Subject: Truck for feeding bar stock to our lathes

Hello,

We supply turning shops with bar stores and loading equipment. Our customers need a narrow, pedestrian-controlled battery truck that fetches a bundle of bars from the store and lays it sideways into the bar magazine of an automatic lathe, with one operator and no crane. It must travel lengthwise down the gangway and crosswise up to the machine. We expect to sell 12 a year.

The bundles are 3.6 m long, up to 270 x 170 mm in section, and weigh up to 1,100 kg. The magazine's rails lie 900 to 1,200 mm above the floor. The middle of the bundle must get 1,200 mm beyond the truck's outermost wheels at full load. Under the rails, 350 mm is free above the floor. The operator must be able to shift the bundle at least 40 mm lengthwise, either way, with the truck standing still.

With its load aboard, the truck may be 950 mm wide over everything. Lowered for travel, it passes doors 3.2 m high. Empty, it may weigh 3,200 kg. It should reach 3.5 km/h with a load. The floors are level concrete, often with a film of cutting oil. There is one door ramp of 3 %, about 5 m long, on which it must also stop and hold.

A shift means about ten bundles, 50 m each way. Our sites run 24 V trucks and charge them overnight from a 230 V socket. The truck must meet EN ISO 3691-1 and EN 1175.

Your works, as we understand it, has turning, welding, sheet metal, milling, grinding and paint in house, and buys in castings, forgings, mouldings, gears, hydraulics and electronics.

Kind regards

# The design

## What 1,200 mm of reach does to the truck

The load pulls with 1,100 × 9.81 = 10.8 kN. At 1,200 mm beyond the wheels it tips the truck with 12.9 kNm. The width limit keeps ordinary wheels close to the truck's own centre of mass, so reach decides the layout.

| Question | Chosen | Weighed | Why it loses |
|---|---|---|---|
| Support | Two legs, folded along the truck, swung out under the magazine | Wheels inside a 600 mm chassis | With about 210 mm from centre of mass to wheels, a margin of 1.3 needs 1.3 × 1,100 × 1,200 / 210 ≈ 8,200 kg |
| Moving the bundle | Two jibs that swing over, with hooks and slings | Telescopic forks | 1,650 mm of travel from so narrow a truck needs about three nested stages, and gaps in the rails to withdraw |
| Travelling | Bundle in two fixed cradles | Bundle on the hooks | Full braking would swing it 6° or more |
| Crosswise travel | A steered drive at each end | One steered drive, fixed wheels at the other end | Fixed wheels block the crosswise move |

## Legs, castors and ballast

Each leg carries its castor 560 mm from a 40 mm kingpin. Swung out, the castors stand 1,090 mm from the plain side. Their trail of 55 can bring the wheels in to 1,035. The drive wheels stand at 198.

At full reach the load puts 10.8 × (2,290 − 198) / (1,035 − 198) = 27 kN on the castors. The truck adds about 6.3 kN, with its centre of mass estimated at 390 mm. That is 16.7 kN each. They stand 2,344 apart, so a bundle shifted 50 mm lengthwise adds 10.8 × 50 / 2,344 = 0.23 kN to one of them. On springs of 1.4 kN/mm, a floor 1 mm uneven can add 1.4 / 2 = 0.7 kN, 17.6 in all. The worst floor lifts one drive wheel; the 5 kN left on the other, 820 from the middle, then adds 5 × 820 / 2,344 = 1.7 kN instead, 18.6 in all. Short of that, disc springs keep all four wheels down on uneven floors.

Four discs 30 wide would carry 1,750 kg or 17.2 kN, too little on either floor. Ours are 35 wide, which gives 1,750 × 35 / 30 = 2,040 kg; we order the castors for 2,000 kg or 19.6 kN. The floor plate and the battery door have their corners cut off, so that the wider wheels can turn beside them.

Righting moment is 27.5 × 0.645 = 17.7 kNm, tipping moment 10.8 × 1.255 = 13.6 kNm: a margin of 1.3. Solid steel in both ends, the plain side and the nose gives about 370 kg of ballast.

## Mast, swing and arms

A two-stage mast lifts 1,500 mm. One 63 mm cylinder raises the inner mast 750, and two leaf chains double that. The load alone bends the outer mast with 10.8 × 2.045 = 22 kNm. Two 130 x 55 rails, together 238 cm³, see 93 MPa.

The jibs hang on a square shaft inside a housing, which swings 90° on a 60 mm axle. Two 80/40 cylinders press on 220 mm cranks. Each jib is a 120 x 80 x 8 tube in a welded sleeve with a cross bolt and two settings, 200 mm apart. At the long setting it sees at most 5.4 kN × 1,110 mm / 86 cm³ = 70 MPa where it leaves the sleeve's pads. The arm on top turns 45° and pushes the hook outward.

Sixteen PTFE-faced strips guide the shaft. At full reach load and jibs twist it in the housing with about 18.9 kNm, so eight strips at a lever of 43 mm take 55 kN each. At a friction of 0.10 the side shift has to overcome 44 kN.

| Axis | Needs | Has |
|---|---|---|
| Lift | 17 kN, with about 535 kg of carriage and jibs and half of the inner mast's 165 kg | 22 kN |
| Swing | 19.4 kNm from the load, about 22 in all | 24 kNm, under a tenth more than an estimate: weigh the jibs and work it out again before release |
| Side shift | 44 kN; 62 at a friction of 0.14 | 60 kN, peak 68 |
| Arm, each | 5.4 × 0.398 = 2.15 kNm | 26 kN × 146 mm = 3.8 kNm there |
| Leg, each | about 0.7 kNm, estimated | 2.55 kNm |
| Steering, each | 0.6 × 15 kN × 75/4 mm = 170 Nm | 240 Nm |
| Travel, 3 % ramp | 1.9 kN with 2 % rolling drag | 1.4 kN rated, 4.2 peak |

Each drive hangs on a slewing ring under a milled plate. A 92-tooth ring gear and an 18-tooth pinion turn it ±95°.

## How twelve trucks a year are made

Twelve a year pays for no moulds or dies. Nearly everything is cut plate and sawn section, welded, then reamed or bored in line. Shims take up the weld tolerances.

| Pieces | Material | Process | What it asks |
|---|---|---|---|
| Chassis, leg, carriage and jib plates | S355 | Laser, drill, weld | Flat outlines; holes for fits finished after welding |
| Ballast, nose floor, recess wall | S355 | Flame cut, drill | Plain blocks |
| Drive plates | S355 | Laser, mill | Ring recess and motor pilot in one set-up; no welding |
| Mast rails | S355 | Saw, mill | 89.4 mm track, left unpainted |
| Carrying shaft | S355 | Saw, mill, grind | Four flat ways, 116 across |
| Covers, cabinet, battery tray | S235 | Laser, some folded | Few, straight bends |
| Pins | 42CrMo4 | Turn, harden, grind | Plain shanks |
| Ring gears, pinions | 42CrMo4 | Turn, hob; bought to our drawing | Open tooth ends |
| Bushes | Phosphor bronze | Turn | Pressed in, greased |
| Cradle pads | NBR on S235; HDPE at the top | Laser; rout | Screw heads flush or deeper |
| Controller panel | Aluminium 6061 | Laser, drill | Flat heat sink |

We buy drive units, steering gearmotors, gears, slewing rings, castors, cylinders, mast rollers, chains, hooks, power pack, batteries, controllers and tiller head.

## Leads, hoses and who may move when

Four 6 V blocks give 24 V and 160 Ah. Most leads leave the cabinet through a rubber entry with a hole for each, and four through grommets in its floor. Hoses and cables to the carriage run over their own pulleys beside the chains. The first valve block sits in the mast's well, so no oil enters the cabinet. The side-shift hoses hang in a loop under the axle.

Until both legs are out, the jibs stay home and the truck travels only lengthwise. They reach out only after a last move of 300 mm toward the store or machine, which trails the castors inward: one that starts 10° from pointing the wrong way needs 55 × ln(tan 85° / tan 5°) = 268 mm to come within 10° of the right one. While the load cell feels a bundle and the jibs are away from home, the drives are locked. A load cell, two load pins and an inclinometer stop the jibs at 1,100 kg or 12.9 kNm about the castors.

## Building it and getting back in

1. Weld, machine and paint the structures; press in the bushes.
2. Fit ballast, drives and legs.
3. Lower the outer mast into the chassis, pack the gaps and bolt it.
4. Fit the valves, power pack and lift cylinder.
5. Hang the shaft housing and its cylinders in the carriage; slide the carriage into the inner mast, and both into the outer one.
6. Push the shaft through its housing; add strips, shims and jibs.
7. Fit batteries, electrics, cradles, nose and tiller.

Batteries and power pack come out through a screwed door on the load side, with the carriage down. Worn slide strips are re-shimmed in place. The wheel screws are reached through slots in the side plate.

## Against the brief

| Target | Verdict |
|---|---|
| 1,100 kg at 1,200 mm | Geometry met at the long setting only, from the castors' swivels: 1,248 mm, limited to 1,200 at full load. Driving up to the machine trails the wheels inward; if they trail outward, 55 mm is lost and the target is missed. The board therefore lets the jibs reach out only after a last move of 300 mm toward the store or machine, a length to be tested. The short setting gives 1,050. Stability of 1.3 to be tilt-tested |
| Rails at 900 to 1,200 mm | Met: bundle's underside reaches 1,356 at full reach |
| 350 mm under the rails | Met: 292 over the leg's screw heads |
| 40 mm lengthwise shift | Stroke met: 50 each way. Force and castor load under full load to be tested |
| 950 mm wide | Met: about 840, at the cradles, with the tiller straight |
| 3.2 m doors | Met: about 2,620 short, 2,820 long |
| 3,200 kg empty | 2,800 estimated; to be weighed |
| 3.5 km/h | 4.0 by gearing; to be tested laden |
| 3 % ramp | Brakes give 4.2 kN, enough for 11 % where the tyres grip. Climbing runs above the rated torque, so only short ramps; to be tested. Grip on an oily ramp isn't shown: the drive wheels' load in travel must be worked out and the tyres tried on oil |
| Ten bundles a shift | About 1.9 of 3.8 kWh, estimated; to be tested |
| Overnight charging | 160 Ah / 25 A = 6.4 h plus the final taper; to be tested |
| EN ISO 3691-1, EN 1175 | To be tested |

Weak spots that stay open:

- With a full load at full reach and full side shift, one castor carries 18.6 kN on the worst floor. That leaves only 1.0 kN to its rating, and the truck's centre of mass is an estimate. The castor loads must be measured first; if they exceed the rating, stronger castors must replace these, and may need more room in the leg and beside the battery door.
- At full reach only about 5 kN rests on the drive wheels, while the castors may ask 3.9 kN to turn and roll. On an oily floor the wheels will slip, and on a dry one they may, so the operator drives up first and reaches out afterwards. The board enforces this by locking the drives while the load cell feels a bundle and the jibs are away from home.
- Dry strips at a friction of 0.14 push the side shift past its rated force. They need grease; if greased strips still rub above 60 / (8 × 55) = 0.136, a larger shift cylinder must replace this one.
- The weld under the side-shift lug sees an estimated 130 MPa at each full-load shift, and needs a fatigue test. Its life at ten bundles a shift must be worked out first.
- Changing the jib setting takes a spanner and a second person. A lone operator leaves the jibs long, which gives the reach and still passes the doors.

No truck goes out before the castor loads are measured and both of the drives' interlocks with the jibs are tested.

design.py (build123d, millimetres) builds the pieces and their assembly, and ends with product, the parts list, where each made piece names the folder of its shop programs. Part 1 of 7:

FILE: design.py
"""Bar stock handling truck: a narrow four-way pedestrian truck with a two-stage mast, two swinging jibs and two cradles.

x runs across the truck toward the load, y along it (tiller at -y), z up. Plates are drawn about their middle plane.
"""

import math

from build123d import *


ENDS = (-1, 1)  # front, rear
X, Y, Z = Vector(1, 0, 0), Vector(0, 1, 0), Vector(0, 0, 1)

# Threads, fits and snap rings
PITCH = {3: 0.5, 4: 0.7, 5: 0.8, 6: 1, 8: 1.25, 10: 1.5, 12: 1.75, 16: 2, 20: 2.5}  # ISO 261
CLEAR = {3: 3.4, 4: 4.5, 5: 5.5, 6: 6.6, 8: 9, 10: 11, 12: 13.5, 16: 17.5, 20: 22}  # ISO 273
CAP_HEAD = {3: 5.5, 4: 7, 5: 8.5, 6: 10, 8: 13, 10: 16, 12: 18, 16: 24, 20: 30}  # ISO 4762
BUTTON_HEAD = {4: 7.6, 5: 9.5, 6: 10.5}  # ISO 7380
SUNK_HEAD = 2.24  # ISO 10642, times d
NUT = {8: (13, 6.8, 9.2), 16: (24, 14.8, 19.6)}  # ISO 7040: across flats, height of the hexagon, height in all
THIN_NUT = 8  # ISO 4035 M16
SNAP = {16: (15.2, 1, 1.1), 20: (19, 1.2, 1.3), 25: (23.9, 1.2, 1.3), 30: (28.6, 1.5, 1.6), 45: (42.5, 1.75, 1.85)}  # DIN 471: groove, ring, groove width
SNAP_BACK = {16: 2.2, 20: 2.6, 25: 3, 30: 3.5, 45: 4.7}  # DIN 471: the ring's greatest width
RUN = 0.06  # comes off a pin that runs in a reamed or bored hole
PRESS, PRESS_MOST, CLOSE = 0.0025, 0.09, 0.8  # goes onto a bush: so much of its seat, and at most; its bore closes by this share of it
WELD_GAP, SLIP = 0.2, 0.6  # round a machined tube or boss in a cut hole: welded in, pushed in
RAW_SHARE, RAW_GAP = 0.01, 0.5  # a raw hollow section may come 1 % over its size: a cut window has that and this much more, and the tube lies on its loaded edge
LEAD = 0.8  # lead-in chamfers
PIN_HEAD, PIN_TIP, PIN_PLAY = 5, 6, 0.6
PIN_SPARE, PIN_SHIMS = 4, {16: 22, 20: 28, 25: 35, 30: 42}  # under each pin's snap ring lies a pack of shim rings DIN 988, picked 0 to 7 thick to suit the plates and their welds
AXLE_HOLDER, AXLE_HOLDER_SCREWS, AXLE_HOLDER_BITE = (60, 20, 5), (-18, 18), 4  # DIN 15058: it lies in a slot of a plain pin and holds it from one side, whatever the grip
SLOT_PLAY, PIN_COLLAR, REAMER_WAY = 0.3, 6, 34  # a hole on each pin's axis lets the reamer and the pin through

# Chassis
HALF, WIDTH, DECK, COVER = 1260, 600, 450, 5
TOP = DECK - COVER
SIDE, WALL = 20, 25
BELLY, FLOOR, NOSE_LOW, SKID = 125, 145, 165, 55
BULK_Y = 600
SPINE_X = 400
RECESS_X, RECESS_WALL, RECESS_Y, RECESS_TOP = 170, 40, -285, 420
SIDE_FRONT = [(-1245, NOSE_LOW), (-850, SKID), (-680, SKID), (-530, 100), (-480, 100), (-480, 160, 10), (-440, 160, 10), (-440, 85), (RECESS_Y, 85)]
SIDE_SLOTS, SIDE_SLOT, SIDE_SLOT_Z = (-740, 880), (140, 210), 232
LASH_SLOT, LASH_AT = (40, 56), (-460, 316)
LEDGE = (30, 20)
STRIP_SCREW_X, STRIP_SCREWS = 40, [-465 + 275 * k for k in range(4)]
# The threads for door, covers, lids, rail and skirts are spotted through these pieces on the welded chassis, so that each sunk screw meets its cone
COVER_SCREW_X = (100, 320)
FINGER_X, FINGER_Y, FINGER_D = 112, {-1: (-570, -1125), 1: (775, 1180)}, 36
LID_X, RAIL_X, LID_SCREW_X, RAIL_SCREW_X, CLIP_Y = 332, 520, 430, 560, (-415, -100, 100, 415)
DOOR_T, DOOR_SCREW_Z = 10, (185, 285, 385)  # batteries and power pack slide out through it with the carriage down
CORNER_X, CORNER_Z, DRAIN_X = 440, 300, 350  # the corners are cut away for the stowed castors
CASTOR_ROOM = (50, 12, 15)  # cut off the floor's outer corners, along x and y, and off the door's lower ones: the castors' wheels turn past them with 4 to spare, also with their springs pressed home
WAY_X, WAY_D, WAY_Z, WAY_SLOT, WAY_SLOT_Z = 240, 50, (300, 360), (130, 50), 390  # cable ways
LEAD_CLAMP_AT, LEAD_CLAMP, HEAVY_X = (-230, 420), (116, 20, 51), 210  # on the recess wall: it holds the battery's and the pump's leads
LOOM_CLAMP_Y, LOOM_CLAMP = 345, (16, 76, 42)  # its foot and its bore; one before each upper way
SIDE_WAY_X, LEG_WAY_Y, LEG_WAY, NOSE_WAY, BATTERY_WAY, BATTERY_WAY_AT = 70, 690, (70, 30), (82, 330), (80, 44), (365, 405)
NOTCH, NOTCH_X, NOTCH_CABLES, NOTCH_Y = (64, 90), 209, (-21, -7, 7, 21), -500  # for the battery cables
SIDE_BALLAST, SIDE_BALLAST_BOLTS, BALLAST_Z = 100, (-540, -345), 220
END_BALLAST, END_BALLAST_H, END_BALLAST_BOLTS = (340, 200), {-1: 150, 1: 255}, (-115, 115)
SEAT, SEAT_RIB = (125, 150), 20  # under the lift cylinder
LIFT_VALVES_AT, LIFT_VALVES, LIFT_COILS = (130, 360), (132, 70, 74), [(y, x) for y in (-20, 20) for x in (24, 56)]  # on the recess wall, so that no oil enters the cabinet
LIFT_BANJOS, LIFT_BANJO_Z = (-34, 0, 24), 20  # to the lift cylinder and up the mast

# Nose
NOSE_X, NOSE_Y, NOSE_STEP, NOSE_TOP = 280, -1715, -1518, 427
NOSE_FLOOR = 110
CAP_X, CAP_Y, CAP_CORNER, CAP_LOW, CAP_T, CAP_BEND = 298, -1885, 65, 160, 4, 5
CAP_SCREW_X, SHELF_Z = 160, (NOSE_TOP - WALL / 2, 242)
NOSE_LID_SCREW_Y, NOSE_TRAY_SCREW_Y = -1335, -1600
HANDLE_AT, INLET_AT, INLET_D = (150, -1495), (96, -1420), 30
BUFFER, BUFFER_Y = (200, 22, 17), -1538
EARTH_AT, EARTH_RING = (150, -1540), (5.3, 10, 0.8)  # lug and toothed washer, on a spot left bare of paint
GROMMET, HOSE_GROMMET, TRIM = (24, 9), (44, 38), 3  # hole and bore, and the lining of a window
STOP_AT, DISPLAY_AT = (45, -1750), (92, -1805)
GUSSET = [(NOSE_X, -HALF), (SPINE_X, -HALF), (SPINE_X, -1300), (NOSE_X + 20, -1560), (NOSE_X, -1560)]

# Drive units and steering
DRIVE_X, DRIVE_Y, WHEEL_D, WHEEL_W = (SIDE + SPINE_X - WALL) / 2, 820, 230, 75
WHEEL_CIRCLE, WHEEL_SCREWS, HUB_FACE = 80, 5, 25
GEAR_Z, GEAR_W, MODULE, RING_TEETH, PINION_TEETH, BACKLASH = 258, 25, 3, 92, 18, 0.2
GEAR_CENTRES = MODULE * (RING_TEETH + PINION_TEETH) / 2
SLEW_BORE, SLEW_RACE, SLEW_D, SLEW_H, SLEW_INNER, SLEW_OUTER, SLEW_SCREWS = 155, 202, 255, 35, 178, 230, 6
SLEW_Z = GEAR_Z + GEAR_W
SLEW_RECESS, SLEW_PILOT, PILOT_PLAY = 2, 12, 0.04  # recess and pilots centre the gears: their 165 holds within 0.1
PLATE_Z = SLEW_Z + SLEW_H - SLEW_RECESS
MOTOR_D, MOTOR_H, BRAKE_D, BRAKE_H, GEARBOX_TOP = 148, 130, 115, 50, 235
PLATE_PLAY, PLATE_SCREW_X, PLATE_SCREWS = 3, 161, (-174, -58, 58, 174)  # the drive plate is machined loose, and screwed onto the gear walls
STEER_SHAFT, STEER_PILOT, STEER_SCREWS, PINION_W, KEY = 20, 50, [(x, y) for x in (-56, 56) for y in (-32, 32)], 30, (6, 24, 2.8)
PINION_Z = GEAR_Z - (PINION_W - GEAR_W) / 2
STEER_BOX, STEER_SOCKET = (60, 125, 50), (24, 222, 20)  # on top of the motor: width, place and length of the box for its phases, and of the socket for encoder and brake
GEAR_WALL, GEAR_GUARD_T, GEAR_GUARD_SCREWS = (30, 75), 2, (-150, 150)
GEAR_WALL_X, GEAR_GUARD_Z = DRIVE_X - SIDE - GEAR_WALL[0] / 2, PLATE_Z - GEAR_WALL[1]
GEAR_GUARD_X = GEAR_WALL_X - 6  # of its screws
STEER_RANGE = 95

# Support legs
LEG_X, LEG_Y, LEG_REACH, LEG_SPLAY = 530, 1172, 560, 7  # the castors stand at x = 598 stowed and at 1090 swung out
LEG_LOW, LEG_HIGH, LEG_W, LEG_TAIL, LEG_NOSE, LEG_PLATE, LEG_WEB = 160, 280, 156, 85, 95, 20, 15
LEG_DECK_X, SKIRT_LOW, LEG_PAD = 380, 330, [(210, 12), (90, 8)]
KINGPIN, HUB_D, HUB_BORE, HUB_BUSH, LEG_FLANGE = 40, 90, 50, 50, 4.5
LEG_SHIMS = (40.2, 50, 3)  # DIN 988, on the lower lug, picked 0 to 6 thick to leave the leg 1 of end play between the welded deck and lug
LEG_CRANK, LEG_CRANK_ROOT, LEG_CRANK_ANGLE, LEG_CRANK_Z, LEG_RAM_AT, LEG_GUSSET_Y = 105, 80, 120, 378, (555, 685), 800  # the cylinder's lever is 69 at least
LEG_RANGE = 90 - LEG_SPLAY
LEG_SWITCH_Z, SENSE_GAP, LEG_NIPPLE_Z = 428, 3, 305
LEG_CAM_ANGLES, LEG_CAM_Z = (180, 180 + LEG_RANGE), (-6, 6)  # screw heads in two of the hub's four holes are its cams: on either leg the low one says folded, the high one out
CASTOR_D, CASTOR_W, CASTOR_GAP, CASTOR_TRAIL = 150, 35, 24, 55  # four narrow discs, each on its own bearings: at a friction of 0.6 they scrub round under 0.10 of their load
CASTOR_FLANGE, CASTOR_POT, CASTOR_PLUNGER, CASTOR_LIP = (135, 110, 15), (104, 92), (90, 84), 8
CASTOR_SPRING, CASTOR_TRAVEL = (36, 71, 61), (-6, 7)  # 12 disc springs DIN 2093 A 71, 67.5 free: 9.5 kN as drawn, 1.4 kN/mm; they keep all four wheels on an uneven floor
CASTOR_SCREWS = [(x, y) for x in (-52.5, 52.5) for y in (-40, 40)]  # castor plate 105 x 80, DIN EN 12532

# Mast
MAST_X, MAST_Y, MAST_TOP, PROFILE = 240, 450, 2250, (130, 55, 16)
RAIL_WALL, TRACK = 21, 89.4  # a rolled mast profile has thick flanges and a thin web; here its track is milled into an even channel, 1 wider than the rollers
FLANGE = (PROFILE[0] - TRACK) / 2
MAST_BACK = MAST_X - PROFILE[0] / 2
OUTER_TOP = MAST_TOP - WALL - 3
INNER_X, INNER_Y, INNER_LOW = 245, 390, 452
MAST_BOLTS = [(MAST_X + x, z) for x in (-26, 26) for z in (185, 412)]  # friction grip: 69 kN each on blasted faces, masked in painting, against 25
PACKER = (110, 50, 3)  # picked 1 to 5 thick, to fill the gaps between the mast and the weldments that it is bolted to
CROSS, CROSS_Z = (100, 50, 8), (1250, 2160)
HEAD_CHEEK, LIFT_EYE, LIFT_EYE_D = 15, (118, 2165), 42
CROWN_X = (145, 310)
TIE, TIE_SCREW_Y = (40, 20), 355
ROLLER_D, ROLLER_BORE, ROLLER_W, ROLLER_SEAT, ROLLER_RACE = 88.4, 45, 30.5, 24, 33  # combined bearing 45 x 88.4; its ring stays 4 clear of the web
STUB_SHOULDER, STUB_SPIGOT = (59, 9.5), (16, 6)
SIDE_ROLLER, SIDE_HOLDER, SIDE_PLAY = (26, 14, 8), (35, 25), 0.25  # the axial roller in the stub's end runs on the web
ROLLER_SHIMS = (25, 34.8, 2)  # under its holder, picked 0 to 4 thick to set the side play
MAST_ROLLER_Z, CARRIAGE_ROLLER_Z = (520, 1410), (540, 1305)
SHEAVE_X, SHEAVE_Z, SHEAVE_R, PULLEY_R, SHEAVE_GAP, SHEAVE_Y, SHEAVE_LUG = 250, 2140, 50, 65, 74, 126, 20
CHAIN_Y, HOSE_Y = 108, (138, 150)
ANCHOR_Z, ANCHOR_LUG = (1275, 1225), 20  # on the mast, on the carriage
ANCHOR_RISE, ANCHOR_L = 20, 70  # two nuts set the chains to even pull
LIFT_RAM, LIFT_FOOT_Y = (63, 45, 75), 56  # bore, rod, outside
CELL_H, CELL_STUD, CELL_LEAD, LIFT_PORT_Z = 50, (24, 2, 24), (-26, 42, 32), 545  # the cylinder stands on a load cell, which weighs the load at every height
GUIDE_PLATE = (100, 40, 4)
GUIDE_R = 52  # two collars steady the lift cylinder
LIFT_RAM_TOP = 2185
LIFT = 1500
HEIGHT_SWITCH_AT = [(362, 510), (362, 735)]  # they see the inner rail over the first 100 and the first 550 of the lift

# Carriage and carrying shaft
PIVOT, AXLE, CAP = (495, 738), 60, (88, 12)
AXLE_SEAT, SEAT_PROUD = 84, (5, 6)  # it stands out of the cheek, inside and outside, so that its welds lie beside the faces that bear
AXLE_SHIMS = (60.2, 75, 3)  # DIN 988, picked 0 to 6 thick on each side to leave 0.6 of end play between the two weldments
CHEEK_Y, CHEEK_X, CHEEK_Z, CHEEK_NOSE, CHEEK_STEP = 330, (195, 350), (497, 1445), 80, 808
BRIDGE_LOW, CARRIAGE_BAR, CARRIAGE_BAR_X = 1210, (40, 20), 320
SWITCH_AT, SWITCH_D, SWITCH_SPARE = (398, 620), 18, [(x, 45) for x in (-16, 16)]
INCLINOMETER, INCLINOMETER_R, SENSOR_BOX, SENSOR_BOX_Y = (70, 36, 18), 120, (120, 36, 28), -225
SHAFT_AT, SHAFT_TILT, SHAFT, SHAFT_HALF = (535, 905), 25, (120, 12.5, 18), 1015
SHAFT_FLATS, END_T = 116, 6  # milled and ground for the slide strips
HOUSING, HOUSING_HALF = (160, 12.5, 19), 420
STRIP, STRIP_U, STRIP_Y, STRIP_FIXINGS = (14, 140, 7.9), 43, 345, (10, 55)  # greased; near the corners, where 19 kN m press least: 55 kN a strip
STRIP_SHIM = 1.5  # picked for each strip, 0 to 3.5 thick, with the shaft in the housing: 0.1 of play whatever the tube's bore, and again after wear
CRANK, CRANK_ANGLE, CRANK_T, CRANK_Y, SWING_TOP = 220, 235, 20, 245, (245, 1360)
BOSS_D, BOSS_BORE, BOSS_L, BOSS_BUSH, BOSS_FLANGE = 100, 70, 96, 40, 3.7
BOSS_NIPPLE = -45
SHIFT, SHIFT_V, SHIFT_PINS, SHIFT_LUG_FOOT, SHIFT_BASE_FOOT = 50, 130, (-60, 690), 200, 150
SADDLE = (240, 20)  # under the shift lug, welded along the shaft's corners: it leads the push into the side walls
SWING_RANGE = 90

# Jibs, about the shaft's axis
JIB_Y, JIB_X, JIB_TUBE, JIB_TUBE_Z = 945, -117, (120, 80, 8, 12), (105, 1335)
SLEEVE_T, SLEEVE_WEB, SLEEVE_TOP, SLEEVE_NOTCH = 10, 8, 650, 35
JIB_PAD, JIB_PAD_PLAY = (50, 496, 3), 0.5  # picked 1.5 to 4.5 thick to suit the welded sleeve and its own tube, welded in at both ends and left bare
SLEEVE_PLAY = JIB_PAD[2] + JIB_PAD_PLAY
JIB_EYE, JIB_RING = 98, (188, 12)  # the plates' reach round the shaft, and the rings that double them
# Bolted at their second hole the jibs are 200 longer: radius 1850, height 4330. Short or long, the load-moment limiter stops them at 1100 kg x 1200 beyond the castors.
JIB_BOLT_Z, JIB_LONGER = 620, 200
JIB_KEY, JIB_KEY_SCREWS = (100, 12), (-20, 20)
JIB_STOP_Z = 670  # a screw's head here catches the tube on the sleeve's web while the bolt is out
HOSE_HOLE_Z = 1085
HEAD_TOP, HEAD_T, SPLICE, SPLICE_Z = 1579, 10, (108, 238, 32, 6), 1386
ARM_AT, ARM_RAM_AT = (-124, 1541), (-227, 1345)
KEEPER_FLAT, KEEPER_ANGLE = 14.5, -55  # a screw's head lies against a flat on the arm's pin
ARM_T, ARM_EYE, ARM_TIP, ARM_BORE = 25, (-80, 150), (210, -338), 32
ARM_OUTLINE = [(-42, -40, 60), (85, -188, 200), (184, -320, 40), (186, -362, 22), (234, -362, 22), (222, -237, 120), (87, -19, 200), (29, 46, 200), (-48, 170, 30), (-104, 182, 24), (-106, 130, 22), (-62, 120, 12)]
HOOK_BLOCK, HOOK_WASHER, HOOK_BACK = (50, 56, 25), (20.2, 36, 2), (7, 22)
HOOK_BOWL, HOOK_SEAT = (44, -26), 13
HOOK_SECTIONS = [(180, 11, 19), (225, 16, 21), (270, 16, 22), (315, 14, 20), (360, 11, 16), (400, 7, 12)]  # angle round the bowl, depth and width of the oval
LATCH_AT, LATCH, LATCH_PIN, LATCH_WIRE = (35, 14), (40, 4, 12), 4, 1
ARM_RANGE = 45

# Cylinders: bore, rod, outside, pin, and the barrel's length from the base pin
SWING_RAM = (80, 40, 92, 30, 430)
ARM_RAM = (50, 22, 60, 20, 204)
SHIFT_RAM = (80, 40, 92, 30, 300)
LEG_RAM = (63, 32, 73, 20, 250)
EYE_R, LUG_GAP, GRIP = {20: 20, 30: 36}, {20: 32, 30: 42}, {20: 52, 30: 82}  # by pin
CLEVIS_GAP, CLEVIS_DEPTH, LONG_CLEVIS, PISTON, PORT = 26, 34, 55, 28, 17
LOAD_PIN_LEAD = (28, 9)  # each swing cylinder hangs on a load pin, which reads its force also where the piston stands on an end

# Beam and cradles, about the beam's axis
BEAM_AT, BEAM, BEAM_HALF = (115, 1828), (100, 4, 8), 1190
BRACKET_T, BRACKET_H, BRACKET_BOLTS = 20, 225, [(MAST_X + x - BEAM_AT[0], z) for x in (-28, 28) for z in (-80, 80)]  # on blasted faces, masked in painting
STUB, STUB_Y, STUB_PIN_Y = (90, 5, 10), (1170, 1392), 1384
CRADLE_Y, CRADLE_GAP, CRADLE_T, CRADLE_HUB, COLLAR = 1282.5, 135, 15, 80, (152, 10)
CRADLE_OUTLINE = [(0, -CRADLE_HUB), (229, -90, 10), (296, -270, 90), (722, -270, 110), (724, -62, 12), (696, -62, 12), (630, -177, 40), (405, -177, 35), (371, 68, 25), (0, CRADLE_HUB)]
LINER, LINER_SCREWS, CRADLE_WEB = (180, 130, 12), (-55, 55), 10
LINER_PLATE, LINER_WELL = 6, 16  # the rubber is bonded to a plate, and its screws lie 6 under the bars
LINER_AT = [(515, -167, 0), (396, -50, -82), (272, 80, 0)]  # middle of the face, and its turn: floor, back, top
CRADLE_SWITCH_UNDER = 5  # a switch in each cradle's floor ends so far under the bars
LEAD_GROMMET, BEAM_WAYS = (10, 5), [(20, y) for y in (505, 530)]  # their leads run inside the beam
POST, POST_X, POST_Y, POST_H, POST_SCREW_Z = (40, 4), 108, 1130, 235, 205
POST_BAR, POST_BAR_L, POST_BAR_OUT, LAMP_FOOT = 30, 240, {-1: 50, 1: 90}, 8

# The bundle of brass bars, and how far its slings hang under it
SLING_SLACK = 435
BAR_D, BAR_L, BUNDLE_X = 13, 3600, 640
BUNDLE_ROWS = [(-6.5, 15), (-7, 16), (-7.5, 17), (-8, 18), (-7.5, 18), (-8, 19), (-7.5, 19), (-8, 20), (-7.5, 20), (-8, 20), (-8.5, 20), (-8, 19), (-8.5, 18), (-8, 16), (-5.5, 12)]  # first bar, count

# Cabinet and guards
CABINET_X, CABINET_Z, CABINET_DEPTH, CABINET_TOP, CABINET_T, CABINET_BEND = 93, (478, 1189), 34, 64, 2, 3
BACK_T, BACK_BEND, BACK_NOTCH, CABINET_SCREWS, CABINET_SCREW_X = 5, 6, (18, 52), (590, 1110), 118
CABINET_PLAY, CABINET_SHOULDER = 1.5, (7, 4)  # on each side between cover and back; the cover hangs on shoulder screws DIN 923
GASKET, GASKET_SQUEEZE = (14, 8), 2.5  # foam in the cover; it shuts on the back's sides, floor and roof
BACK_DEPTH = MAST_BACK - CABINET_X - CABINET_T - GASKET[1] + GASKET_SQUEEZE
BACK_Z = (CABINET_Z[0] + 2, CABINET_Z[1] - 6)
CABINET_FLOOR_Z, FLOOR_WAY_X, FLOOR_WAYS = BACK_Z[0] + BACK_NOTCH[1], 140, {"height": 345, "rear cradle": 370, "lamp": 395, "front cradle": 420}
COVER_STOP, COVER_LINER = (29, 3), (866, 624, 1.5)  # the strip that lies flush behind the cover, and its insulating liner
WINDOW, WINDOW_Z, WINDOW_ROW = (610, 48), 572, 11  # a rubber entry shuts it
ENTRIES = {"charger plus": (-92, -1, 6), "charger minus": (-103, -1, 6), "charger": (-114, -1, 5), "stop": (-126, -1, 7), "tiller": (-139, -1, 8), "display": (-152, -1, 6), "tiller sensor": (-163, -1, 5),
           **{name: (LEAD_CLAMP_AT[0] + 30 - 20 * k, -1, 12) for k, name in enumerate(("pump plus", "pump minus", "battery minus", "battery plus"))},
           "carriage valves": (-HOSE_Y[0], 1, 8), "carriage sensors": (-HOSE_Y[1], 1, 8), "load cell": (66, -1, 5),
           **{f"valve {k}": (LIFT_VALVES_AT[0] + y + 6 * (-1) ** k, -1, 5) for k, (y, _) in enumerate(LIFT_COILS, 1)},
           **{f"{end} {name}": (s * y, row, d) for s, end in zip(ENDS, ("front", "rear")) for name, y, row, d in (
               ("leg", 282, -1, 5), ("encoder", 196, 1, 6), *[(f"steering {n}", 207 + 11 * n, 1, 6) for n in range(3)], ("speed", 241, 1, 6), *[(f"drive {n}", 282 - 14 * n, 1, 9) for n in range(3)])}}  # y, row and diameter of each lead
PANEL, PANEL_Z, PANEL_SCREWS = (860, 570, 8), 885, [(y, z) for y in (-165, 165) for z in (620, 1155)]
PANEL_X = MAST_BACK - BACK_T - PANEL[2]
GUARD_T, GUARD_Y, GUARD_EDGE = 3, 400, [(650, 1205), (1085, 1745), (1085, 1850), (950, 1940), (600, 2100)]
GUARD_SLOT, GUARD_PITCH = (52, 7), (62, 20)
PANE_T, PANE_Y, PANE_Z, PANE_SCREW_Y, PANE_SCREWS, PANE_STRIP = 4, 448, (1303, 2107), 428, (1430, 1670, 1990), (34, 90, 3)
PLUG_AT, PLUG_SCREWS = (247, 740), [(x, z) for x in (-40, 40) for z in (-75, -48)]
CONDUIT_D, CONDUIT_OFF, CONDUIT_CLIP_AT, CONDUIT_SCREW = 26, 23, (186, 670), (0, -9)  # it stands off the mast in a clip

# On the panel: middle (y, z) of each copy, and size. Each stud takes two lugs at most, under an insulating cap, and ends 17 or more behind the cover's liner
INVERTER_AT, INVERTER = [(y, 1085) for y in (-290, 290)], (200, 150, 48)
PUMP_CONTROL_AT, PUMP_CONTROL = [(0, 1090)], (180, 140, 48)
BUS_AT, BUS = [(0, 975), (0, 935)], (430, 30, 36)  # switched plus, and minus
STEER_CONTROL_AT, STEER_CONTROL = [(y, 860) for y in (-330, 330)], (150, 100, 40)
CONTACTOR_AT, CONTACTOR = [(-215, 770)], (90, 60, 44)
FUSE_AT, FUSE = [(-345, 740)], (110, 40, 38)
BRANCH_AT, BRANCH = [(-330, 950), (330, 950), (-385, 675), (-295, 675)], (80, 26, 30)  # fuses of the two steering controllers, the board and the charger
CORD_GRIP_AT, CORD_GRIP_SCREW = (FLOOR_WAYS["lamp"], 630), (16, 0)  # where the lamp's cable leaves the cabinet
VALVES, JIB_VALVES_Z, COIL_PITCH = (280, 70, 60), 1290, 40  # a second valve block, on the carriage
BOARD_AT, BOARD, BOARD_HOLES, STANDOFF = (0, 850), (220, 120, 1.6), [(x, y) for x in (-105, 0, 105) for y in (-55, 55)], 10
SOCKETS = {"supply": (103, -41), "stop": (103, -19), "charger": (103, 1), "front leg": (103, 17), "front steering": (103, 37),
           "load cell": (-103, -38), "height": (-103, -22), "rear leg": (-103, -4), "rear steering": (-103, 18), "lamp": (-103, 38),
           "tiller": (86, 53), "display": (63, 53), "tiller sensor": (41, 53), "controllers": (18, 53), "carriage sensors": (-24, 53), "carriage valves": (-72, 53),
           "upper height": (-84, -53), "front cradle": (-62, -4), "rear cradle": (-62, 12), "contactor": (78, -53), **{f"valve {k + 1}": (60 - COIL_PITCH * k, -53) for k in range(4)}}  # on the board, whose x runs toward the tiller

# Supply
BATTERY, BATTERY_X, BATTERY_AIR = (246, 190, 255), 460, 7
BATTERY_PAD, BATTERY_PAD_Z = (760, 80), 70  # foam, 10 free, like the sheets between the blocks: it packs them whatever their tolerance
BATTERY_Y = [(BATTERY[1] + BATTERY_AIR) * (k - 1.5) for k in range(4)]
POLE, POLE_AT, POLE_FUSE = (20, 12), (85, 55), (26, 48, 16)  # a fuse sits right on the plus pole
STRAP, STRAP_Y, STRAP_ROD = (30, 8), 415, 315
TRAY, TRAY_T, TRAY_BEND, TRAY_X, TRAY_SCREWS = (798, 262, 120), 4, 5, 457, (-300, 300)
PACK_AT, PACK_SCREWS, PACK_STUDS = (250, -125), (-41, 41), [(x, -195, 155) for x in (-8, -30)]
CHARGER_AT, CHARGER = (140, -1385), (180, 200, 85)

# Tiller, about its swivel on the nose
TILLER_AT, TILLER_BASE, TILLER_SHAFT, TILLER_STOP_R = (220, -1785), (140, 12), 30, 44
BASE_Z = NOSE_TOP + COVER + 1
PITCH_Z, PITCH_PIN, PITCH_RANGE, YAW_RANGE = 475, 16, 75, 90
COLUMN, COLUMN_Z, COLUMN_CHEEK, EAR_T = (80, 50, 4, 8), (540, 1065), 6, 10
SPRING_X, SPRING_LOW, SPRING_HIGH = 52.8, (-42, 459), (0, 740)
SPRING_ROD, SPRING_LUG, MAGNET = 180, 8, (10, 2)
HOLDER, HOLDER_Z, HOLDER_T, HOLDER_SCREW_Z = (110, 70), 900, 1.5, 880
HEAD_SCREW_X, HEAD_SCREW_Z, HEAD_W = (-22, 22), 1030, 86
HEAD_OUTLINE = [(25, 0), (-25, 0), (-115, 115, 12), (-109, 165), (-108, 205, 30), (-85, 256, 35), (-35, 256, 35), (-12, 190, 60), (25, 60, 80)]
BELLY_RIBS = [(-108.5, 219), (-104, 232), (-98.5, 245)]
GRIP_Y, GRIP_D, GRIP_PATH = -72, 31, [(30, 196), (100, 186), (170, 163), (201, 122), (186, 74), (145, 50), (30, 44)]
ROCKER, WING_ROCKERS, BODY_ROCKERS = (22, 34, 8), [(x, 88) for x in (-100, -66, 66, 100)], (-18, 18)  # on the side that is uppermost in work: lift, swing, arms and side shift; legs and way of travel


# ---- Drawing aids ----

def polar(r, degrees, about=(0, 0)):
    return (about[0] + r * math.cos(math.radians(degrees)), about[1] + r * math.sin(math.radians(degrees)))


def ring_of(d, count, start=0):
    return [polar(d / 2, start + 360 * k / count) for k in range(count)]


def toward(point, normal, x_dir=None):
    """A place whose z points along the normal."""
    return Plane(origin=point, z_dir=normal, x_dir=x_dir).location


def across(y, at=(0, 0)):
    """A plate drawn in (x, z), standing across the truck."""
    return toward((at[0], y, at[1]), -Y, X)


def along(x, at=(0, 0)):
    """A plate drawn in (y, z), standing along the truck."""
    return toward((x, at[0], at[1]), X, Y)


def rounded(corners):
    """The face inside corners (x, y) or (x, y, radius)."""
    points, legs = [Vector(c[0], c[1]) for c in corners], []
    for k, corner in enumerate(corners):
        here = points[k]
        if len(corner) < 3:
            legs.append([here])
            continue
        back, on = (points[k - 1] - here).normalized(), (points[(k + 1) % len(points)] - here).normalized()
        half = math.acos(back.dot(on)) / 2
        cut = corner[2] / math.tan(half)
        legs.append([here + back * cut, here + (back + on).normalized() * (corner[2] / math.sin(half) - corner[2]), here + on * cut])
    edges = []
    for leg, following in zip(legs, legs[1:] + legs[:1]):
        if len(leg) == 3:
            edges.append(Edge.make_three_point_arc(*leg))
        if (following[0] - leg[-1]).length > 1e-6:
            edges.append(Edge.make_line(leg[-1], following[0]))
    face = Face(Wire(edges))
    return face if face.normal_at().Z > 0 else -face


def outline(*corners, mode=Mode.ADD):
    add(rounded(corners), mode=mode)


def span(x0, x1, y0, y1, r=0, mode=Mode.ADD):
    """A rectangle between two x and two y."""
    outline(*[(x, y, r) if r else (x, y) for x, y in ((x0, y0), (x1, y0), (x1, y1), (x0, y1))], mode=mode)


def holes(d, *centres):
    with Locations(*centres):
        Circle(d / 2, mode=Mode.SUBTRACT)


def discs(d, *centres):
    with Locations(*centres):
        Circle(d / 2)


def windows(size, r, *centres):
    with Locations(*centres):
        RectangleRounded(*size, r, mode=Mode.SUBTRACT)


def plate_of(t):
    extrude(amount=t / 2, both=True)


def rod(d, start, way, length, mode=Mode.ADD):
    with Locations(toward(start, way)):
        Cylinder(d / 2, length, align=(Align.CENTER, Align.CENTER, Align.MIN), mode=mode)


def block(x0, x1, y0, y1, z0, z1, mode=Mode.ADD):
    with Locations(((x0 + x1) / 2, (y0 + y1) / 2, (z0 + z1) / 2)):
        Box(abs(x1 - x0), abs(y1 - y0), abs(z1 - z0), mode=mode)


def drilled(d, depth, way, *mouths):
    for mouth in mouths:
        rod(d, mouth, way, depth, Mode.SUBTRACT)


def tapped(d, depth, way, *mouths):
    """Blind threads, drilled two pitches deeper to a point of 118 degrees."""
    core, deep = (d - PITCH[d]) / 2, depth + 2 * PITCH[d]
    section = rounded([(0, 0), (d / 2, 0), (d / 2, depth), (core, depth), (core, deep), (0, deep + core / math.tan(math.radians(59)))])
    with Locations(*[toward(mouth, way) for mouth in mouths]):
        add(Solid.revolve(Plane.XZ * section, 360, Axis.Z), mode=Mode.SUBTRACT)


def holder_offset(d):
    """From a pin's axis to the middle of its axle holder."""
    return d / 2 - AXLE_HOLDER_BITE + SLOT_PLAY + AXLE_HOLDER[1] / 2


def holder_holes(d, degrees, about=(0, 0)):
    """Threads for the axle holder that lies on this side of a pin."""
    holes(8, *[polar(x, degrees + 90, polar(holder_offset(d), degrees, about)) for x in AXLE_HOLDER_SCREWS])


def grease_way(depth, way, mouth):
    """For a nipple DIN 71412 M6; it runs on to the gap between two bushes."""
    tapped(6, 6, way, mouth)
    drilled(6 - PITCH[6], depth, way, mouth)


def sunk(d, t, *centres):
    """Countersunk holes in the upper face of a plate."""
    with Locations(*[(x, y, t / 2) for x, y in centres]):
        CounterSinkHole(CLEAR[d] / 2, SUNK_HEAD * d / 2, counter_sink_angle=90)


def turned(*points):
    """Revolves (radius, z) about z."""
    revolve(Plane.XZ * rounded(points), Axis.Z)


def folded(line, t, r):
    """The section of a sheet along its middle line, bent with inside radius r."""
    points, sides = [Vector(p) for p in line], {1: [], -1: []}
    ways = [(b - a).normalized() for a, b in zip(points, points[1:])]
    for point, before, after in zip(points, ways[:1] + ways, ways + ways[-1:]):
        left = Z.cross(before + after) / (1 + before.dot(after))
        turn = before.cross(after).Z
        for side, corners in sides.items():
            p = point + left * (side * t / 2)
            corners.append((p.X, p.Y, r if turn * side > 0 else r + t) if abs(turn) > 1e-6 else (p.X, p.Y))
    return rounded(sides[1] + sides[-1][::-1])


def gear(teeth):
    """An involute wheel of 20 degrees, with a tooth on +x."""
    pitch = MODULE * teeth / 2
    base, tip, root = pitch * math.cos(math.radians(20)), pitch + MODULE, pitch - 1.25 * MODULE
    roll = lambda r: math.tan(a := math.acos(min(base / r, 1))) - a
    half = lambda r: math.degrees((math.pi * MODULE / 2 - BACKLASH) / (2 * pitch) + roll(pitch) - roll(r))
    low = max(base, root + 0.3 * MODULE)
    radii, foot, edges = (low, (low + tip) / 2, tip), half(low) + math.degrees(0.1 * MODULE / root), []
    for k in range(teeth):
        mid, step = 360 * k / teeth, 360 / teeth
        up, down = [polar(r, mid - half(r)) for r in radii], [polar(r, mid + half(r)) for r in radii[::-1]]
        edges += [Edge.make_line(polar(root, mid - foot), up[0]), Edge.make_three_point_arc(*up), Edge.make_line(up[-1], down[0]), Edge.make_three_point_arc(*down),
                  Edge.make_line(down[-1], polar(root, mid + foot)), Edge.make_line(polar(root, mid + foot), polar(root, mid + step - foot))]
    return Face(Wire(edges))


def minus(a, b):
    return (a[0] - b[0], a[1] - b[1])


def plus(a, b):
    return (a[0] + b[0], a[1] + b[1])


def tilted(u, v, about=(0, 0)):
    """A point of the carrying shaft's section."""
    return polar(v, 90 - SHAFT_TILT, polar(u, -SHAFT_TILT, about))


# ---- Places that follow from the sizes ----

BAY_Y = (BULK_Y + WALL, HALF - WALL)
SEAT_Y = MAST_Y + PACKER[2]  # the inner faces of mast walls and beam brackets
DOOR_X, DOOR_Y = WIDTH - DOOR_T, SEAT_Y + WALL
RAIL_SCREWS = [(RAIL_SCREW_X, s * (y + WALL / 2)) for s in ENDS for y in (SEAT_Y, BULK_Y)]
SKIRT_Z = (TOP + SKIRT_LOW) / 2
SIDE_BALLAST_X = RECESS_X - RECESS_WALL - SIDE_BALLAST / 2
END_BALLAST_Y = BAY_Y[1] - END_BALLAST[1] / 2 - 2
GEAR_ROOM = (BAY_Y[0] + 2 - DRIVE_Y, BAY_Y[1] - END_BALLAST[1] - 4 - DRIVE_Y)  # from the bulkhead to the ballast
PLATE_HALF = DRIVE_X - SIDE - PLATE_PLAY
BALLAST_PLATE_Y = BAY_Y[1] - END_BALLAST[1] - 2
LEG_LUG_Z = LEG_LOW - 5 - LEG_SHIMS[2] - WALL / 2
HUB_L = TOP - 5 - LEG_LOW
KINGPIN_L = TOP + WALL - LEG_LUG_Z + WALL / 2
LEG_ROD_AT = polar(LEG_CRANK, 270 + LEG_SPLAY - LEG_CRANK_ANGLE, (LEG_X, LEG_Y))  # rear leg
CASTOR_AT = polar(LEG_REACH, 270 + LEG_SPLAY, (LEG_X, LEG_Y))
CASTOR_TOP = LEG_HIGH - LEG_PLATE
CASTOR_SEAT = CASTOR_TOP - CASTOR_FLANGE[2]
CRANK_AT = polar(CRANK, CRANK_ANGLE, PIVOT)
AXLE_Y = CHEEK_Y + SEAT_PROUD[1]
STUB_L = STUB_SHOULDER[1] + ROLLER_SEAT + PIN_TIP
POCKET_Z = STUB_L - SIDE_HOLDER[1] - ROLLER_SHIMS[2]
SIDE_ROLLER_Z = MAST_Y - PROFILE[2] - INNER_Y - SIDE_PLAY - SIDE_ROLLER[0] / 2
SHEAVE_GRIP = SHEAVE_GAP + 2 * SHEAVE_LUG
TILLER_GRIP = 2 * BASE_Z - NOSE_TOP - SHELF_Z[1] + WALL / 2
INCLINOMETER_AT = polar(INCLINOMETER_R, CRANK_ANGLE)


def travel(base, eye, centre, degrees):
    """A cylinder's shortest and longest length between its pins, while its eye swings about the centre."""
    arm = minus(eye, centre)
    lengths = [math.dist(base, polar(math.hypot(*arm), math.degrees(math.atan2(arm[1], arm[0])) + degrees * k / 30, centre)) for k in range(31)]
    return min(lengths), max(lengths)


LEG_RAM_L = travel(LEG_RAM_AT, LEG_ROD_AT, (LEG_X, LEG_Y), LEG_RANGE)
SWING_RAM_L = travel(SWING_TOP, CRANK_AT, PIVOT, -SWING_RANGE)
ARM_RAM_L = travel(ARM_RAM_AT, plus(ARM_AT, ARM_EYE), ARM_AT, ARM_RANGE)
SHIFT_RAM_L = tuple(SHIFT_PINS[1] - SHIFT_PINS[0] + s * SHIFT for s in ENDS)
SPRING_L = travel(SPRING_LOW, SPRING_HIGH, (0, PITCH_Z), PITCH_RANGE)
ARM_PIN_AT = plus(SHAFT_AT, ARM_AT)
HOOK_AT = plus(ARM_PIN_AT, ARM_TIP)
HOOK_Y = JIB_Y - (ARM_T + HOOK_BLOCK[2]) / 2 - HOOK_WASHER[2]
LATCH_REACH = Vector(minus(polar(HOOK_SEAT, HOOK_SECTIONS[-1][0], HOOK_BOWL), LATCH_AT))  # from the latch's pin to the hook's tip
LATCH_SHUT = math.degrees(math.atan2(LATCH_REACH.Y, LATCH_REACH.X) - math.asin(1 / LATCH_REACH.length))
LATCH_RANGE = LATCH_SHUT + 90
KEEPER = polar(KEEPER_FLAT + CAP_HEAD[6] / 2 + 0.3, KEEPER_ANGLE)
ARM_BACK = [Vector(corner[:2]) for corner in ARM_OUTLINE[6:8]]
ARM_NIPPLE = (ARM_BACK[0] * 0.25 + ARM_BACK[1] * 0.75, (ARM_BACK[1] - ARM_BACK[0]).cross(Z).normalized())  # its seat and its way out
BUNDLE_Z = BEAM_AT[1] + LINER_AT[0][1]
SLEEVE_GAP = JIB_TUBE[1] + 2 * SLEEVE_PLAY
BRIDGE_X = CHEEK_X[1] - WALL
BATTERY_Z = FLOOR + TRAY_T
CAP_LINE = [(CAP_T / 2, NOSE_Y), (CAP_T / 2, CAP_Y + CAP_CORNER), (CAP_CORNER, CAP_Y + CAP_T / 2), (CAP_X - CAP_CORNER, CAP_Y + CAP_T / 2), (CAP_X - CAP_T / 2, CAP_Y + CAP_CORNER), (CAP_X - CAP_T / 2, NOSE_Y)]
ON_PANEL = [(INVERTER_AT, INVERTER), (PUMP_CONTROL_AT, PUMP_CONTROL), (BUS_AT, BUS), (STEER_CONTROL_AT, STEER_CONTROL), (CONTACTOR_AT, CONTACTOR), (FUSE_AT, FUSE), (BRANCH_AT, BRANCH)]


def feet(size):
    """The two screw holes of a unit on its base plate."""
    return [(s * (size[0] / 2 - 8), s * (size[1] / 2 - 8)) for s in ENDS]


UNIT_SCREWS = [plus(at, foot) for places, size in ON_PANEL for at in places for foot in feet(size)] + [plus(CORD_GRIP_AT, CORD_GRIP_SCREW)]
BRIDGE_SCREWS = [plus((y, JIB_VALVES_Z), foot) for y, size in ((0, VALVES), (SENSOR_BOX_Y, SENSOR_BOX)) for foot in feet(size)]
LEAD_CLAMP_SCREWS, LOOM_CLAMP_SCREWS = [(s * (LEAD_CLAMP[0] / 2 - 8), 0) for s in ENDS], [(0, s * (LOOM_CLAMP[1] / 2 - 8)) for s in ENDS]
WELL_SCREWS = [plus(at, foot) for at, screws in ((LIFT_VALVES_AT, feet(LIFT_VALVES)), (LEAD_CLAMP_AT, LEAD_CLAMP_SCREWS), *[((s * LOOM_CLAMP_Y, WAY_Z[1]), LOOM_CLAMP_SCREWS) for s in ENDS]) for foot in screws]


# ---- Chassis ----

def make_side_plate():
    with BuildPart() as plate:
        with BuildSketch():
            outline((NOSE_Y, NOSE_LOW), *SIDE_FRONT, (RECESS_Y, RECESS_TOP, 12), (BULK_Y, RECESS_TOP, 12), (BULK_Y, BELLY), (DRIVE_Y, SKID), (HALF, SKID, 10), (HALF, DECK),
                    (-HALF, DECK), (-HALF, TOP), (NOSE_STEP, TOP), (NOSE_STEP, NOSE_TOP), (NOSE_Y, NOSE_TOP))
            windows(SIDE_SLOT, 10, *[(y, SIDE_SLOT_Z) for y in SIDE_SLOTS])  # to the wheel screws
            windows(LASH_SLOT, 10, LASH_AT)
        plate_of(SIDE)
        tapped(6, 13, -Y, (NOSE_LID_SCREW_Y, TOP, 0), (NOSE_TRAY_SCREW_Y, NOSE_TOP, 0))
    return plate.part


def make_recess_wall():
    with BuildPart() as plate:
        with BuildSketch():
            span(-BULK_Y, BULK_Y, BELLY, TOP)
            holes(CLEAR[16], *[(y, BALLAST_Z) for y in SIDE_BALLAST_BOLTS])
        plate_of(RECESS_WALL)
        tapped(5, 10, -Z, *[(y, z, RECESS_WALL / 2) for y, z in WELL_SCREWS])
    return plate.part


def make_recess_end():
    with BuildPart() as plate:
        with BuildSketch():
            span(SIDE, RECESS_X - RECESS_WALL, BELLY, TOP)
        plate_of(WALL)
    return plate.part


def make_deck_ledge():
    with BuildPart() as bar:
        with BuildSketch():
            span(SIDE, SIDE + LEDGE[0], RECESS_Y, BULK_Y)
            holes(6, *[(STRIP_SCREW_X, y) for y in STRIP_SCREWS[1:]])
        plate_of(LEDGE[1])
    return bar.part


def make_bulkhead():
    with BuildPart() as plate:
        with BuildSketch():
            outline((SIDE, BELLY), (CORNER_X, BELLY), (CORNER_X, CORNER_Z, 20), (WIDTH - COVER, CORNER_Z), (WIDTH - COVER, TOP), (SIDE, TOP))
            windows(WAY_SLOT, 20, (WAY_X, WAY_SLOT_Z))
        plate_of(WALL)
        tapped(6, 13, -Y, *[(x, TOP, 0) for x in (*COVER_SCREW_X, RAIL_SCREW_X)])
        tapped(6, 13, -X, (WIDTH - COVER, SKIRT_Z, 0))
    return plate.part


def make_mast_wall():
    with BuildPart() as plate:
        with BuildSketch():
            span(RECESS_X, DOOR_X, FLOOR, TOP)
            with Locations((WAY_X, sum(WAY_Z) / 2)):
                SlotCenterToCenter(WAY_Z[1] - WAY_Z[0], WAY_D, rotation=90, mode=Mode.SUBTRACT)
            windows(BATTERY_WAY, 15, BATTERY_WAY_AT)
            holes(20, *MAST_BOLTS)
        plate_of(WALL)
        tapped(6, 13, -Y, *[(x, TOP, 0) for x in (LID_SCREW_X, RAIL_SCREW_X)])
        tapped(8, 17, -X, *[(DOOR_X, z, 0) for z in DOOR_SCREW_Z])
    return plate.part


def make_corner_wall():
    """It leads the leg's moment from the bulkhead to the mast wall."""
    with BuildPart() as plate:
        with BuildSketch():
            Rectangle(BULK_Y - DOOR_Y, TOP - FLOOR)
        plate_of(WALL)
    return plate.part


def make_load_wall():
    """The door of the battery well."""
    with BuildPart() as plate:
        with BuildSketch():
            outline((-DOOR_Y, TOP, 3), (-DOOR_Y, BELLY + CASTOR_ROOM[2]), (CASTOR_ROOM[2] - DOOR_Y, BELLY), (DOOR_Y - CASTOR_ROOM[2], BELLY), (DOOR_Y, BELLY + CASTOR_ROOM[2]), (DOOR_Y, TOP, 3))
        plate_of(DOOR_T)
        sunk(8, DOOR_T, *[(s * (SEAT_Y + WALL / 2), z) for s in ENDS for z in DOOR_SCREW_Z])
    return plate.part


def make_floor():
    half = [(DOOR_X, DOOR_Y - CASTOR_ROOM[1]), (DOOR_X - CASTOR_ROOM[0], DOOR_Y), (CORNER_X, DOOR_Y), (CORNER_X, BULK_Y), (RECESS_X, BULK_Y)]
    with BuildPart() as plate:
        with BuildSketch():
            outline(*half, *[(x, -y) for x, y in half[::-1]])
            holes(CLEAR[10], *[(PACK_AT[0] + x, PACK_AT[1]) for x in PACK_SCREWS])  # power pack, 2 x M10 at 82
            holes(CLEAR[8], *[(BATTERY_X, s * STRAP_Y) for s in ENDS])
            holes(5, *[(TRAY_X, y) for y in TRAY_SCREWS])
            holes(30, *[(DRAIN_X, s * (DOOR_Y + BULK_Y) / 2) for s in ENDS])
        plate_of(FLOOR - BELLY)
    return plate.part


def spine(s):
    with BuildPart() as plate:
        with BuildSketch():
            span(s * BAY_Y[0], s * BAY_Y[1], BELLY - WALL, TOP)
            windows(LEG_WAY, 12, (s * LEG_WAY_Y, LEG_CRANK_Z))  # hoses to the leg
            holes(5, *[(s * LEG_Y + y, LEG_SWITCH_Z) for y in (-22, 22)])
        plate_of(WALL)
    return plate.part


def make_front_spine():
    return spine(-1)


def make_rear_spine():
    return spine(1)


def end_wall(low, way):
    with BuildPart() as plate:
        with BuildSketch():
            outline((SIDE, low), (SPINE_X, low), (SPINE_X, SKIRT_LOW, 12), (WIDTH - COVER, SKIRT_LOW), (WIDTH - COVER, TOP), (SIDE, TOP))
            if way:
                holes(WAY_D, (SIDE_WAY_X, WAY_SLOT_Z))
        plate_of(WALL)
        tapped(6, 13, -Y, *[(x, TOP, 0) for x in COVER_SCREW_X])
        tapped(6, 13, -X, (WIDTH - COVER, SKIRT_Z, 0))
    return plate.part


def make_front_wall():
    return end_wall(NOSE_LOW, True)


def make_rear_wall():
    return end_wall(SKID, False)

def make_drive_plate():
    """About the steering axis; +y is the end of the truck."""
    with BuildPart() as plate:
        with BuildSketch():
            span(-PLATE_HALF, PLATE_HALF, BAY_Y[0] + PLATE_PLAY - DRIVE_Y, BALLAST_PLATE_Y - PLATE_PLAY - DRIVE_Y, 6)
            holes(SLEW_RACE + 2, (0, 0))
            holes(CLEAR[10], *ring_of(SLEW_OUTER, SLEW_SCREWS))
            holes(STEER_PILOT, (0, GEAR_CENTRES))
            holes(8, *[(x, GEAR_CENTRES + y) for x, y in STEER_SCREWS])
            holes(CLEAR[10], *[(s * PLATE_SCREW_X, sum(GEAR_ROOM) / 2 + y) for s in ENDS for y in PLATE_SCREWS])
        plate_of(WALL)
        drilled(SLEW_D + PILOT_PLAY, SLEW_RECESS, Z, (0, 0, -WALL / 2))
    return plate.part


def make_ballast_plate():
    """It ties side plate, spine and end wall together where the leg bears, and the ballast hangs under it."""
    with BuildPart() as plate:
        with BuildSketch():
            span(SIDE, SPINE_X - WALL, BALLAST_PLATE_Y, BAY_Y[1])
            holes(CLEAR[16], *[(DRIVE_X + x, END_BALLAST_Y) for x in END_BALLAST_BOLTS])
        plate_of(WALL)
    return plate.part


def make_cylinder_seat():
    with BuildPart() as plate:
        with BuildSketch():
            outline((0, -SEAT[1] / 2), (SEAT[0], -SEAT[1] / 2, 12), (SEAT[0], SEAT[1] / 2, 12), (0, SEAT[1] / 2))
            holes(10, *[(INNER_X - RECESS_X, s * LIFT_FOOT_Y) for s in ENDS])
        plate_of(WALL)
    return plate.part


def make_seat_rib():
    with BuildPart() as plate:
        with BuildSketch():
            outline((0, 0), (0, -90), (20, -90), (SEAT[0] - 15, -15), (SEAT[0] - 15, 0))
        plate_of(SEAT_RIB)
    return plate.part


def make_side_ballast():
    with BuildPart() as weight:
        with BuildSketch():
            span(-BULK_Y + 12, RECESS_Y - WALL - 12, BELLY, TOP, 12)
        plate_of(SIDE_BALLAST)
        tapped(16, 30, -Z, *[(y, BALLAST_Z, SIDE_BALLAST / 2) for y in SIDE_BALLAST_BOLTS])
        tapped(6, 13, -Y, (STRIP_SCREWS[0], TOP, STRIP_SCREW_X - SIDE_BALLAST_X))
    return weight.part


def end_ballast(s):
    """It hangs under y = 0."""
    with BuildPart() as weight:
        with BuildSketch():
            span(-END_BALLAST[0] / 2, END_BALLAST[0] / 2, -END_BALLAST_H[s], 0, 12)
        plate_of(END_BALLAST[1])
        tapped(16, 30, -Y, *[(x, 0, 0) for x in END_BALLAST_BOLTS])
    return weight.part


def make_front_ballast():
    return end_ballast(-1)


def make_rear_ballast():
    return end_ballast(1)


def make_gear_wall():
    """It carries the drive plate and shuts the steering gears in at the side. It lies along z, with the drive toward -x."""
    half, top = (GEAR_ROOM[1] - GEAR_ROOM[0]) / 2, GEAR_WALL[1] / 2
    with BuildPart() as bar:
        block(-GEAR_WALL[0] / 2, GEAR_WALL[0] / 2, -top, top, -half, half)
        tapped(10, 24, -Y, *[(PLATE_SCREW_X - GEAR_WALL_X, top, z) for z in PLATE_SCREWS])
        tapped(6, 13, Y, *[(GEAR_GUARD_X - GEAR_WALL_X, -top, z) for z in GEAR_GUARD_SCREWS])
    return bar.part


def make_gear_guard():
    """Half of the floor under the steering gears, about the steering axis."""
    with BuildPart() as sheet:
        with BuildSketch():
            span(1, GEAR_GUARD_X + 12, *GEAR_ROOM, 4)
            holes(SLEW_RACE + 8, (0, 0))
            holes(CLEAR[6], *[(GEAR_GUARD_X, sum(GEAR_ROOM) / 2 + y) for y in GEAR_GUARD_SCREWS])
        plate_of(GEAR_GUARD_T)
    return sheet.part


# ---- Deck covers ----

def make_front_cover():
    near = -DOOR_Y - 2
    with BuildPart() as plate:
        with BuildSketch():
            span(SIDE + 1, LEG_DECK_X - 1, -HALF + 1, near, 3)
            windows(NOTCH, 15, (NOTCH_X, near))
            holes(FINGER_D, *[(FINGER_X, y) for y in FINGER_Y[-1]])
        plate_of(COVER)
        sunk(6, COVER, *[(x, -y - WALL / 2) for x in COVER_SCREW_X for y in (BULK_Y, BAY_Y[1])])
    return plate.part


def make_rear_cover():
    near, edge = DOOR_Y + 2, BULK_Y - 2
    with BuildPart() as plate:
        with BuildSketch():
            outline((SIDE + 1, edge, 3), (RECESS_X + 2, edge, 3), (RECESS_X + 2, near, 3), (LEG_DECK_X - 1, near, 3), (LEG_DECK_X - 1, HALF, 3), (SIDE + 1, HALF, 3))
            holes(FINGER_D, *[(FINGER_X, y) for y in FINGER_Y[1]])
        plate_of(COVER)
        sunk(6, COVER, *[(x, y + WALL / 2) for x in COVER_SCREW_X for y in (BULK_Y, BAY_Y[1])])
    return plate.part


def make_deck_strip():
    with BuildPart() as plate:
        with BuildSketch():
            span(SIDE + 1, RECESS_X, -DOOR_Y, BULK_Y - 4, 3)
            holes(CLEAR[6], *[(STRIP_SCREW_X, y) for y in STRIP_SCREWS])
        plate_of(COVER)
    return plate.part


def make_battery_lid():
    inner, outer = DOOR_Y, BAY_Y[0] - 2
    half = [(LID_X, inner, 3), (LEG_DECK_X + 1, inner, 3), (LEG_DECK_X + 1, outer, 3), (RAIL_X - 1, outer, 3)]
    with BuildPart() as plate:
        with BuildSketch():
            outline(*half, *[(x, -y, r) for x, y, r in half[::-1]])
        plate_of(COVER)
        sunk(6, COVER, *[(LID_SCREW_X, s * (SEAT_Y + WALL / 2)) for s in ENDS])
    return plate.part


def make_deck_rail():
    with BuildPart() as plate:
        with BuildSketch():
            span(RAIL_X, WIDTH, -BAY_Y[0] + 2, BAY_Y[0] - 2, 3)
            holes(5, *[(RAIL_X + 14, y) for y in CLIP_Y])
        plate_of(COVER)
        sunk(6, COVER, *RAIL_SCREWS)
    return plate.part


def make_lid_clip():
    with BuildPart() as plate:
        with BuildSketch():
            span(-30, 10, -25, 25, 5)
            holes(CLEAR[5], (0, 0))
        plate_of(2)
    return plate.part


# ---- Nose ----

def make_nose_side():
    with BuildPart() as plate:
        with BuildSketch():
            outline((NOSE_Y + WALL, NOSE_LOW), (-HALF, NOSE_LOW), (-HALF, TOP), (NOSE_STEP, TOP), (NOSE_STEP, NOSE_TOP), (NOSE_Y + WALL, NOSE_TOP))
        plate_of(SIDE)
        tapped(6, 13, -Y, (NOSE_LID_SCREW_Y, TOP, 0), (NOSE_TRAY_SCREW_Y, NOSE_TOP, 0))
    return plate.part


def make_nose_floor():
    with BuildPart() as plate:
        with BuildSketch():
            span(SIDE, NOSE_X - SIDE, NOSE_Y + WALL, -HALF)
        plate_of(NOSE_FLOOR)
        tapped(5, 10, -Z, *[(*plus(CHARGER_AT, foot), NOSE_FLOOR / 2) for foot in feet(CHARGER)], (*EARTH_AT, NOSE_FLOOR / 2))
    return plate.part


def make_nose_wall():
    with BuildPart() as plate:
        with BuildSketch():
            span(SIDE, CAP_X, NOSE_LOW, NOSE_TOP)
            holes(WAY_D, NOSE_WAY)  # cables to stop button, display and tiller sensor
        plate_of(WALL)
    return plate.part


def make_nose_bar():
    with BuildPart() as bar:
        with BuildSketch():
            span(SIDE, NOSE_X - SIDE, NOSE_TOP - 15, TOP)
        plate_of(SIDE)
    return bar.part


def make_nose_gusset():
    with BuildPart() as plate:
        with BuildSketch():
            outline(*GUSSET)
        plate_of(SIDE)
    return plate.part
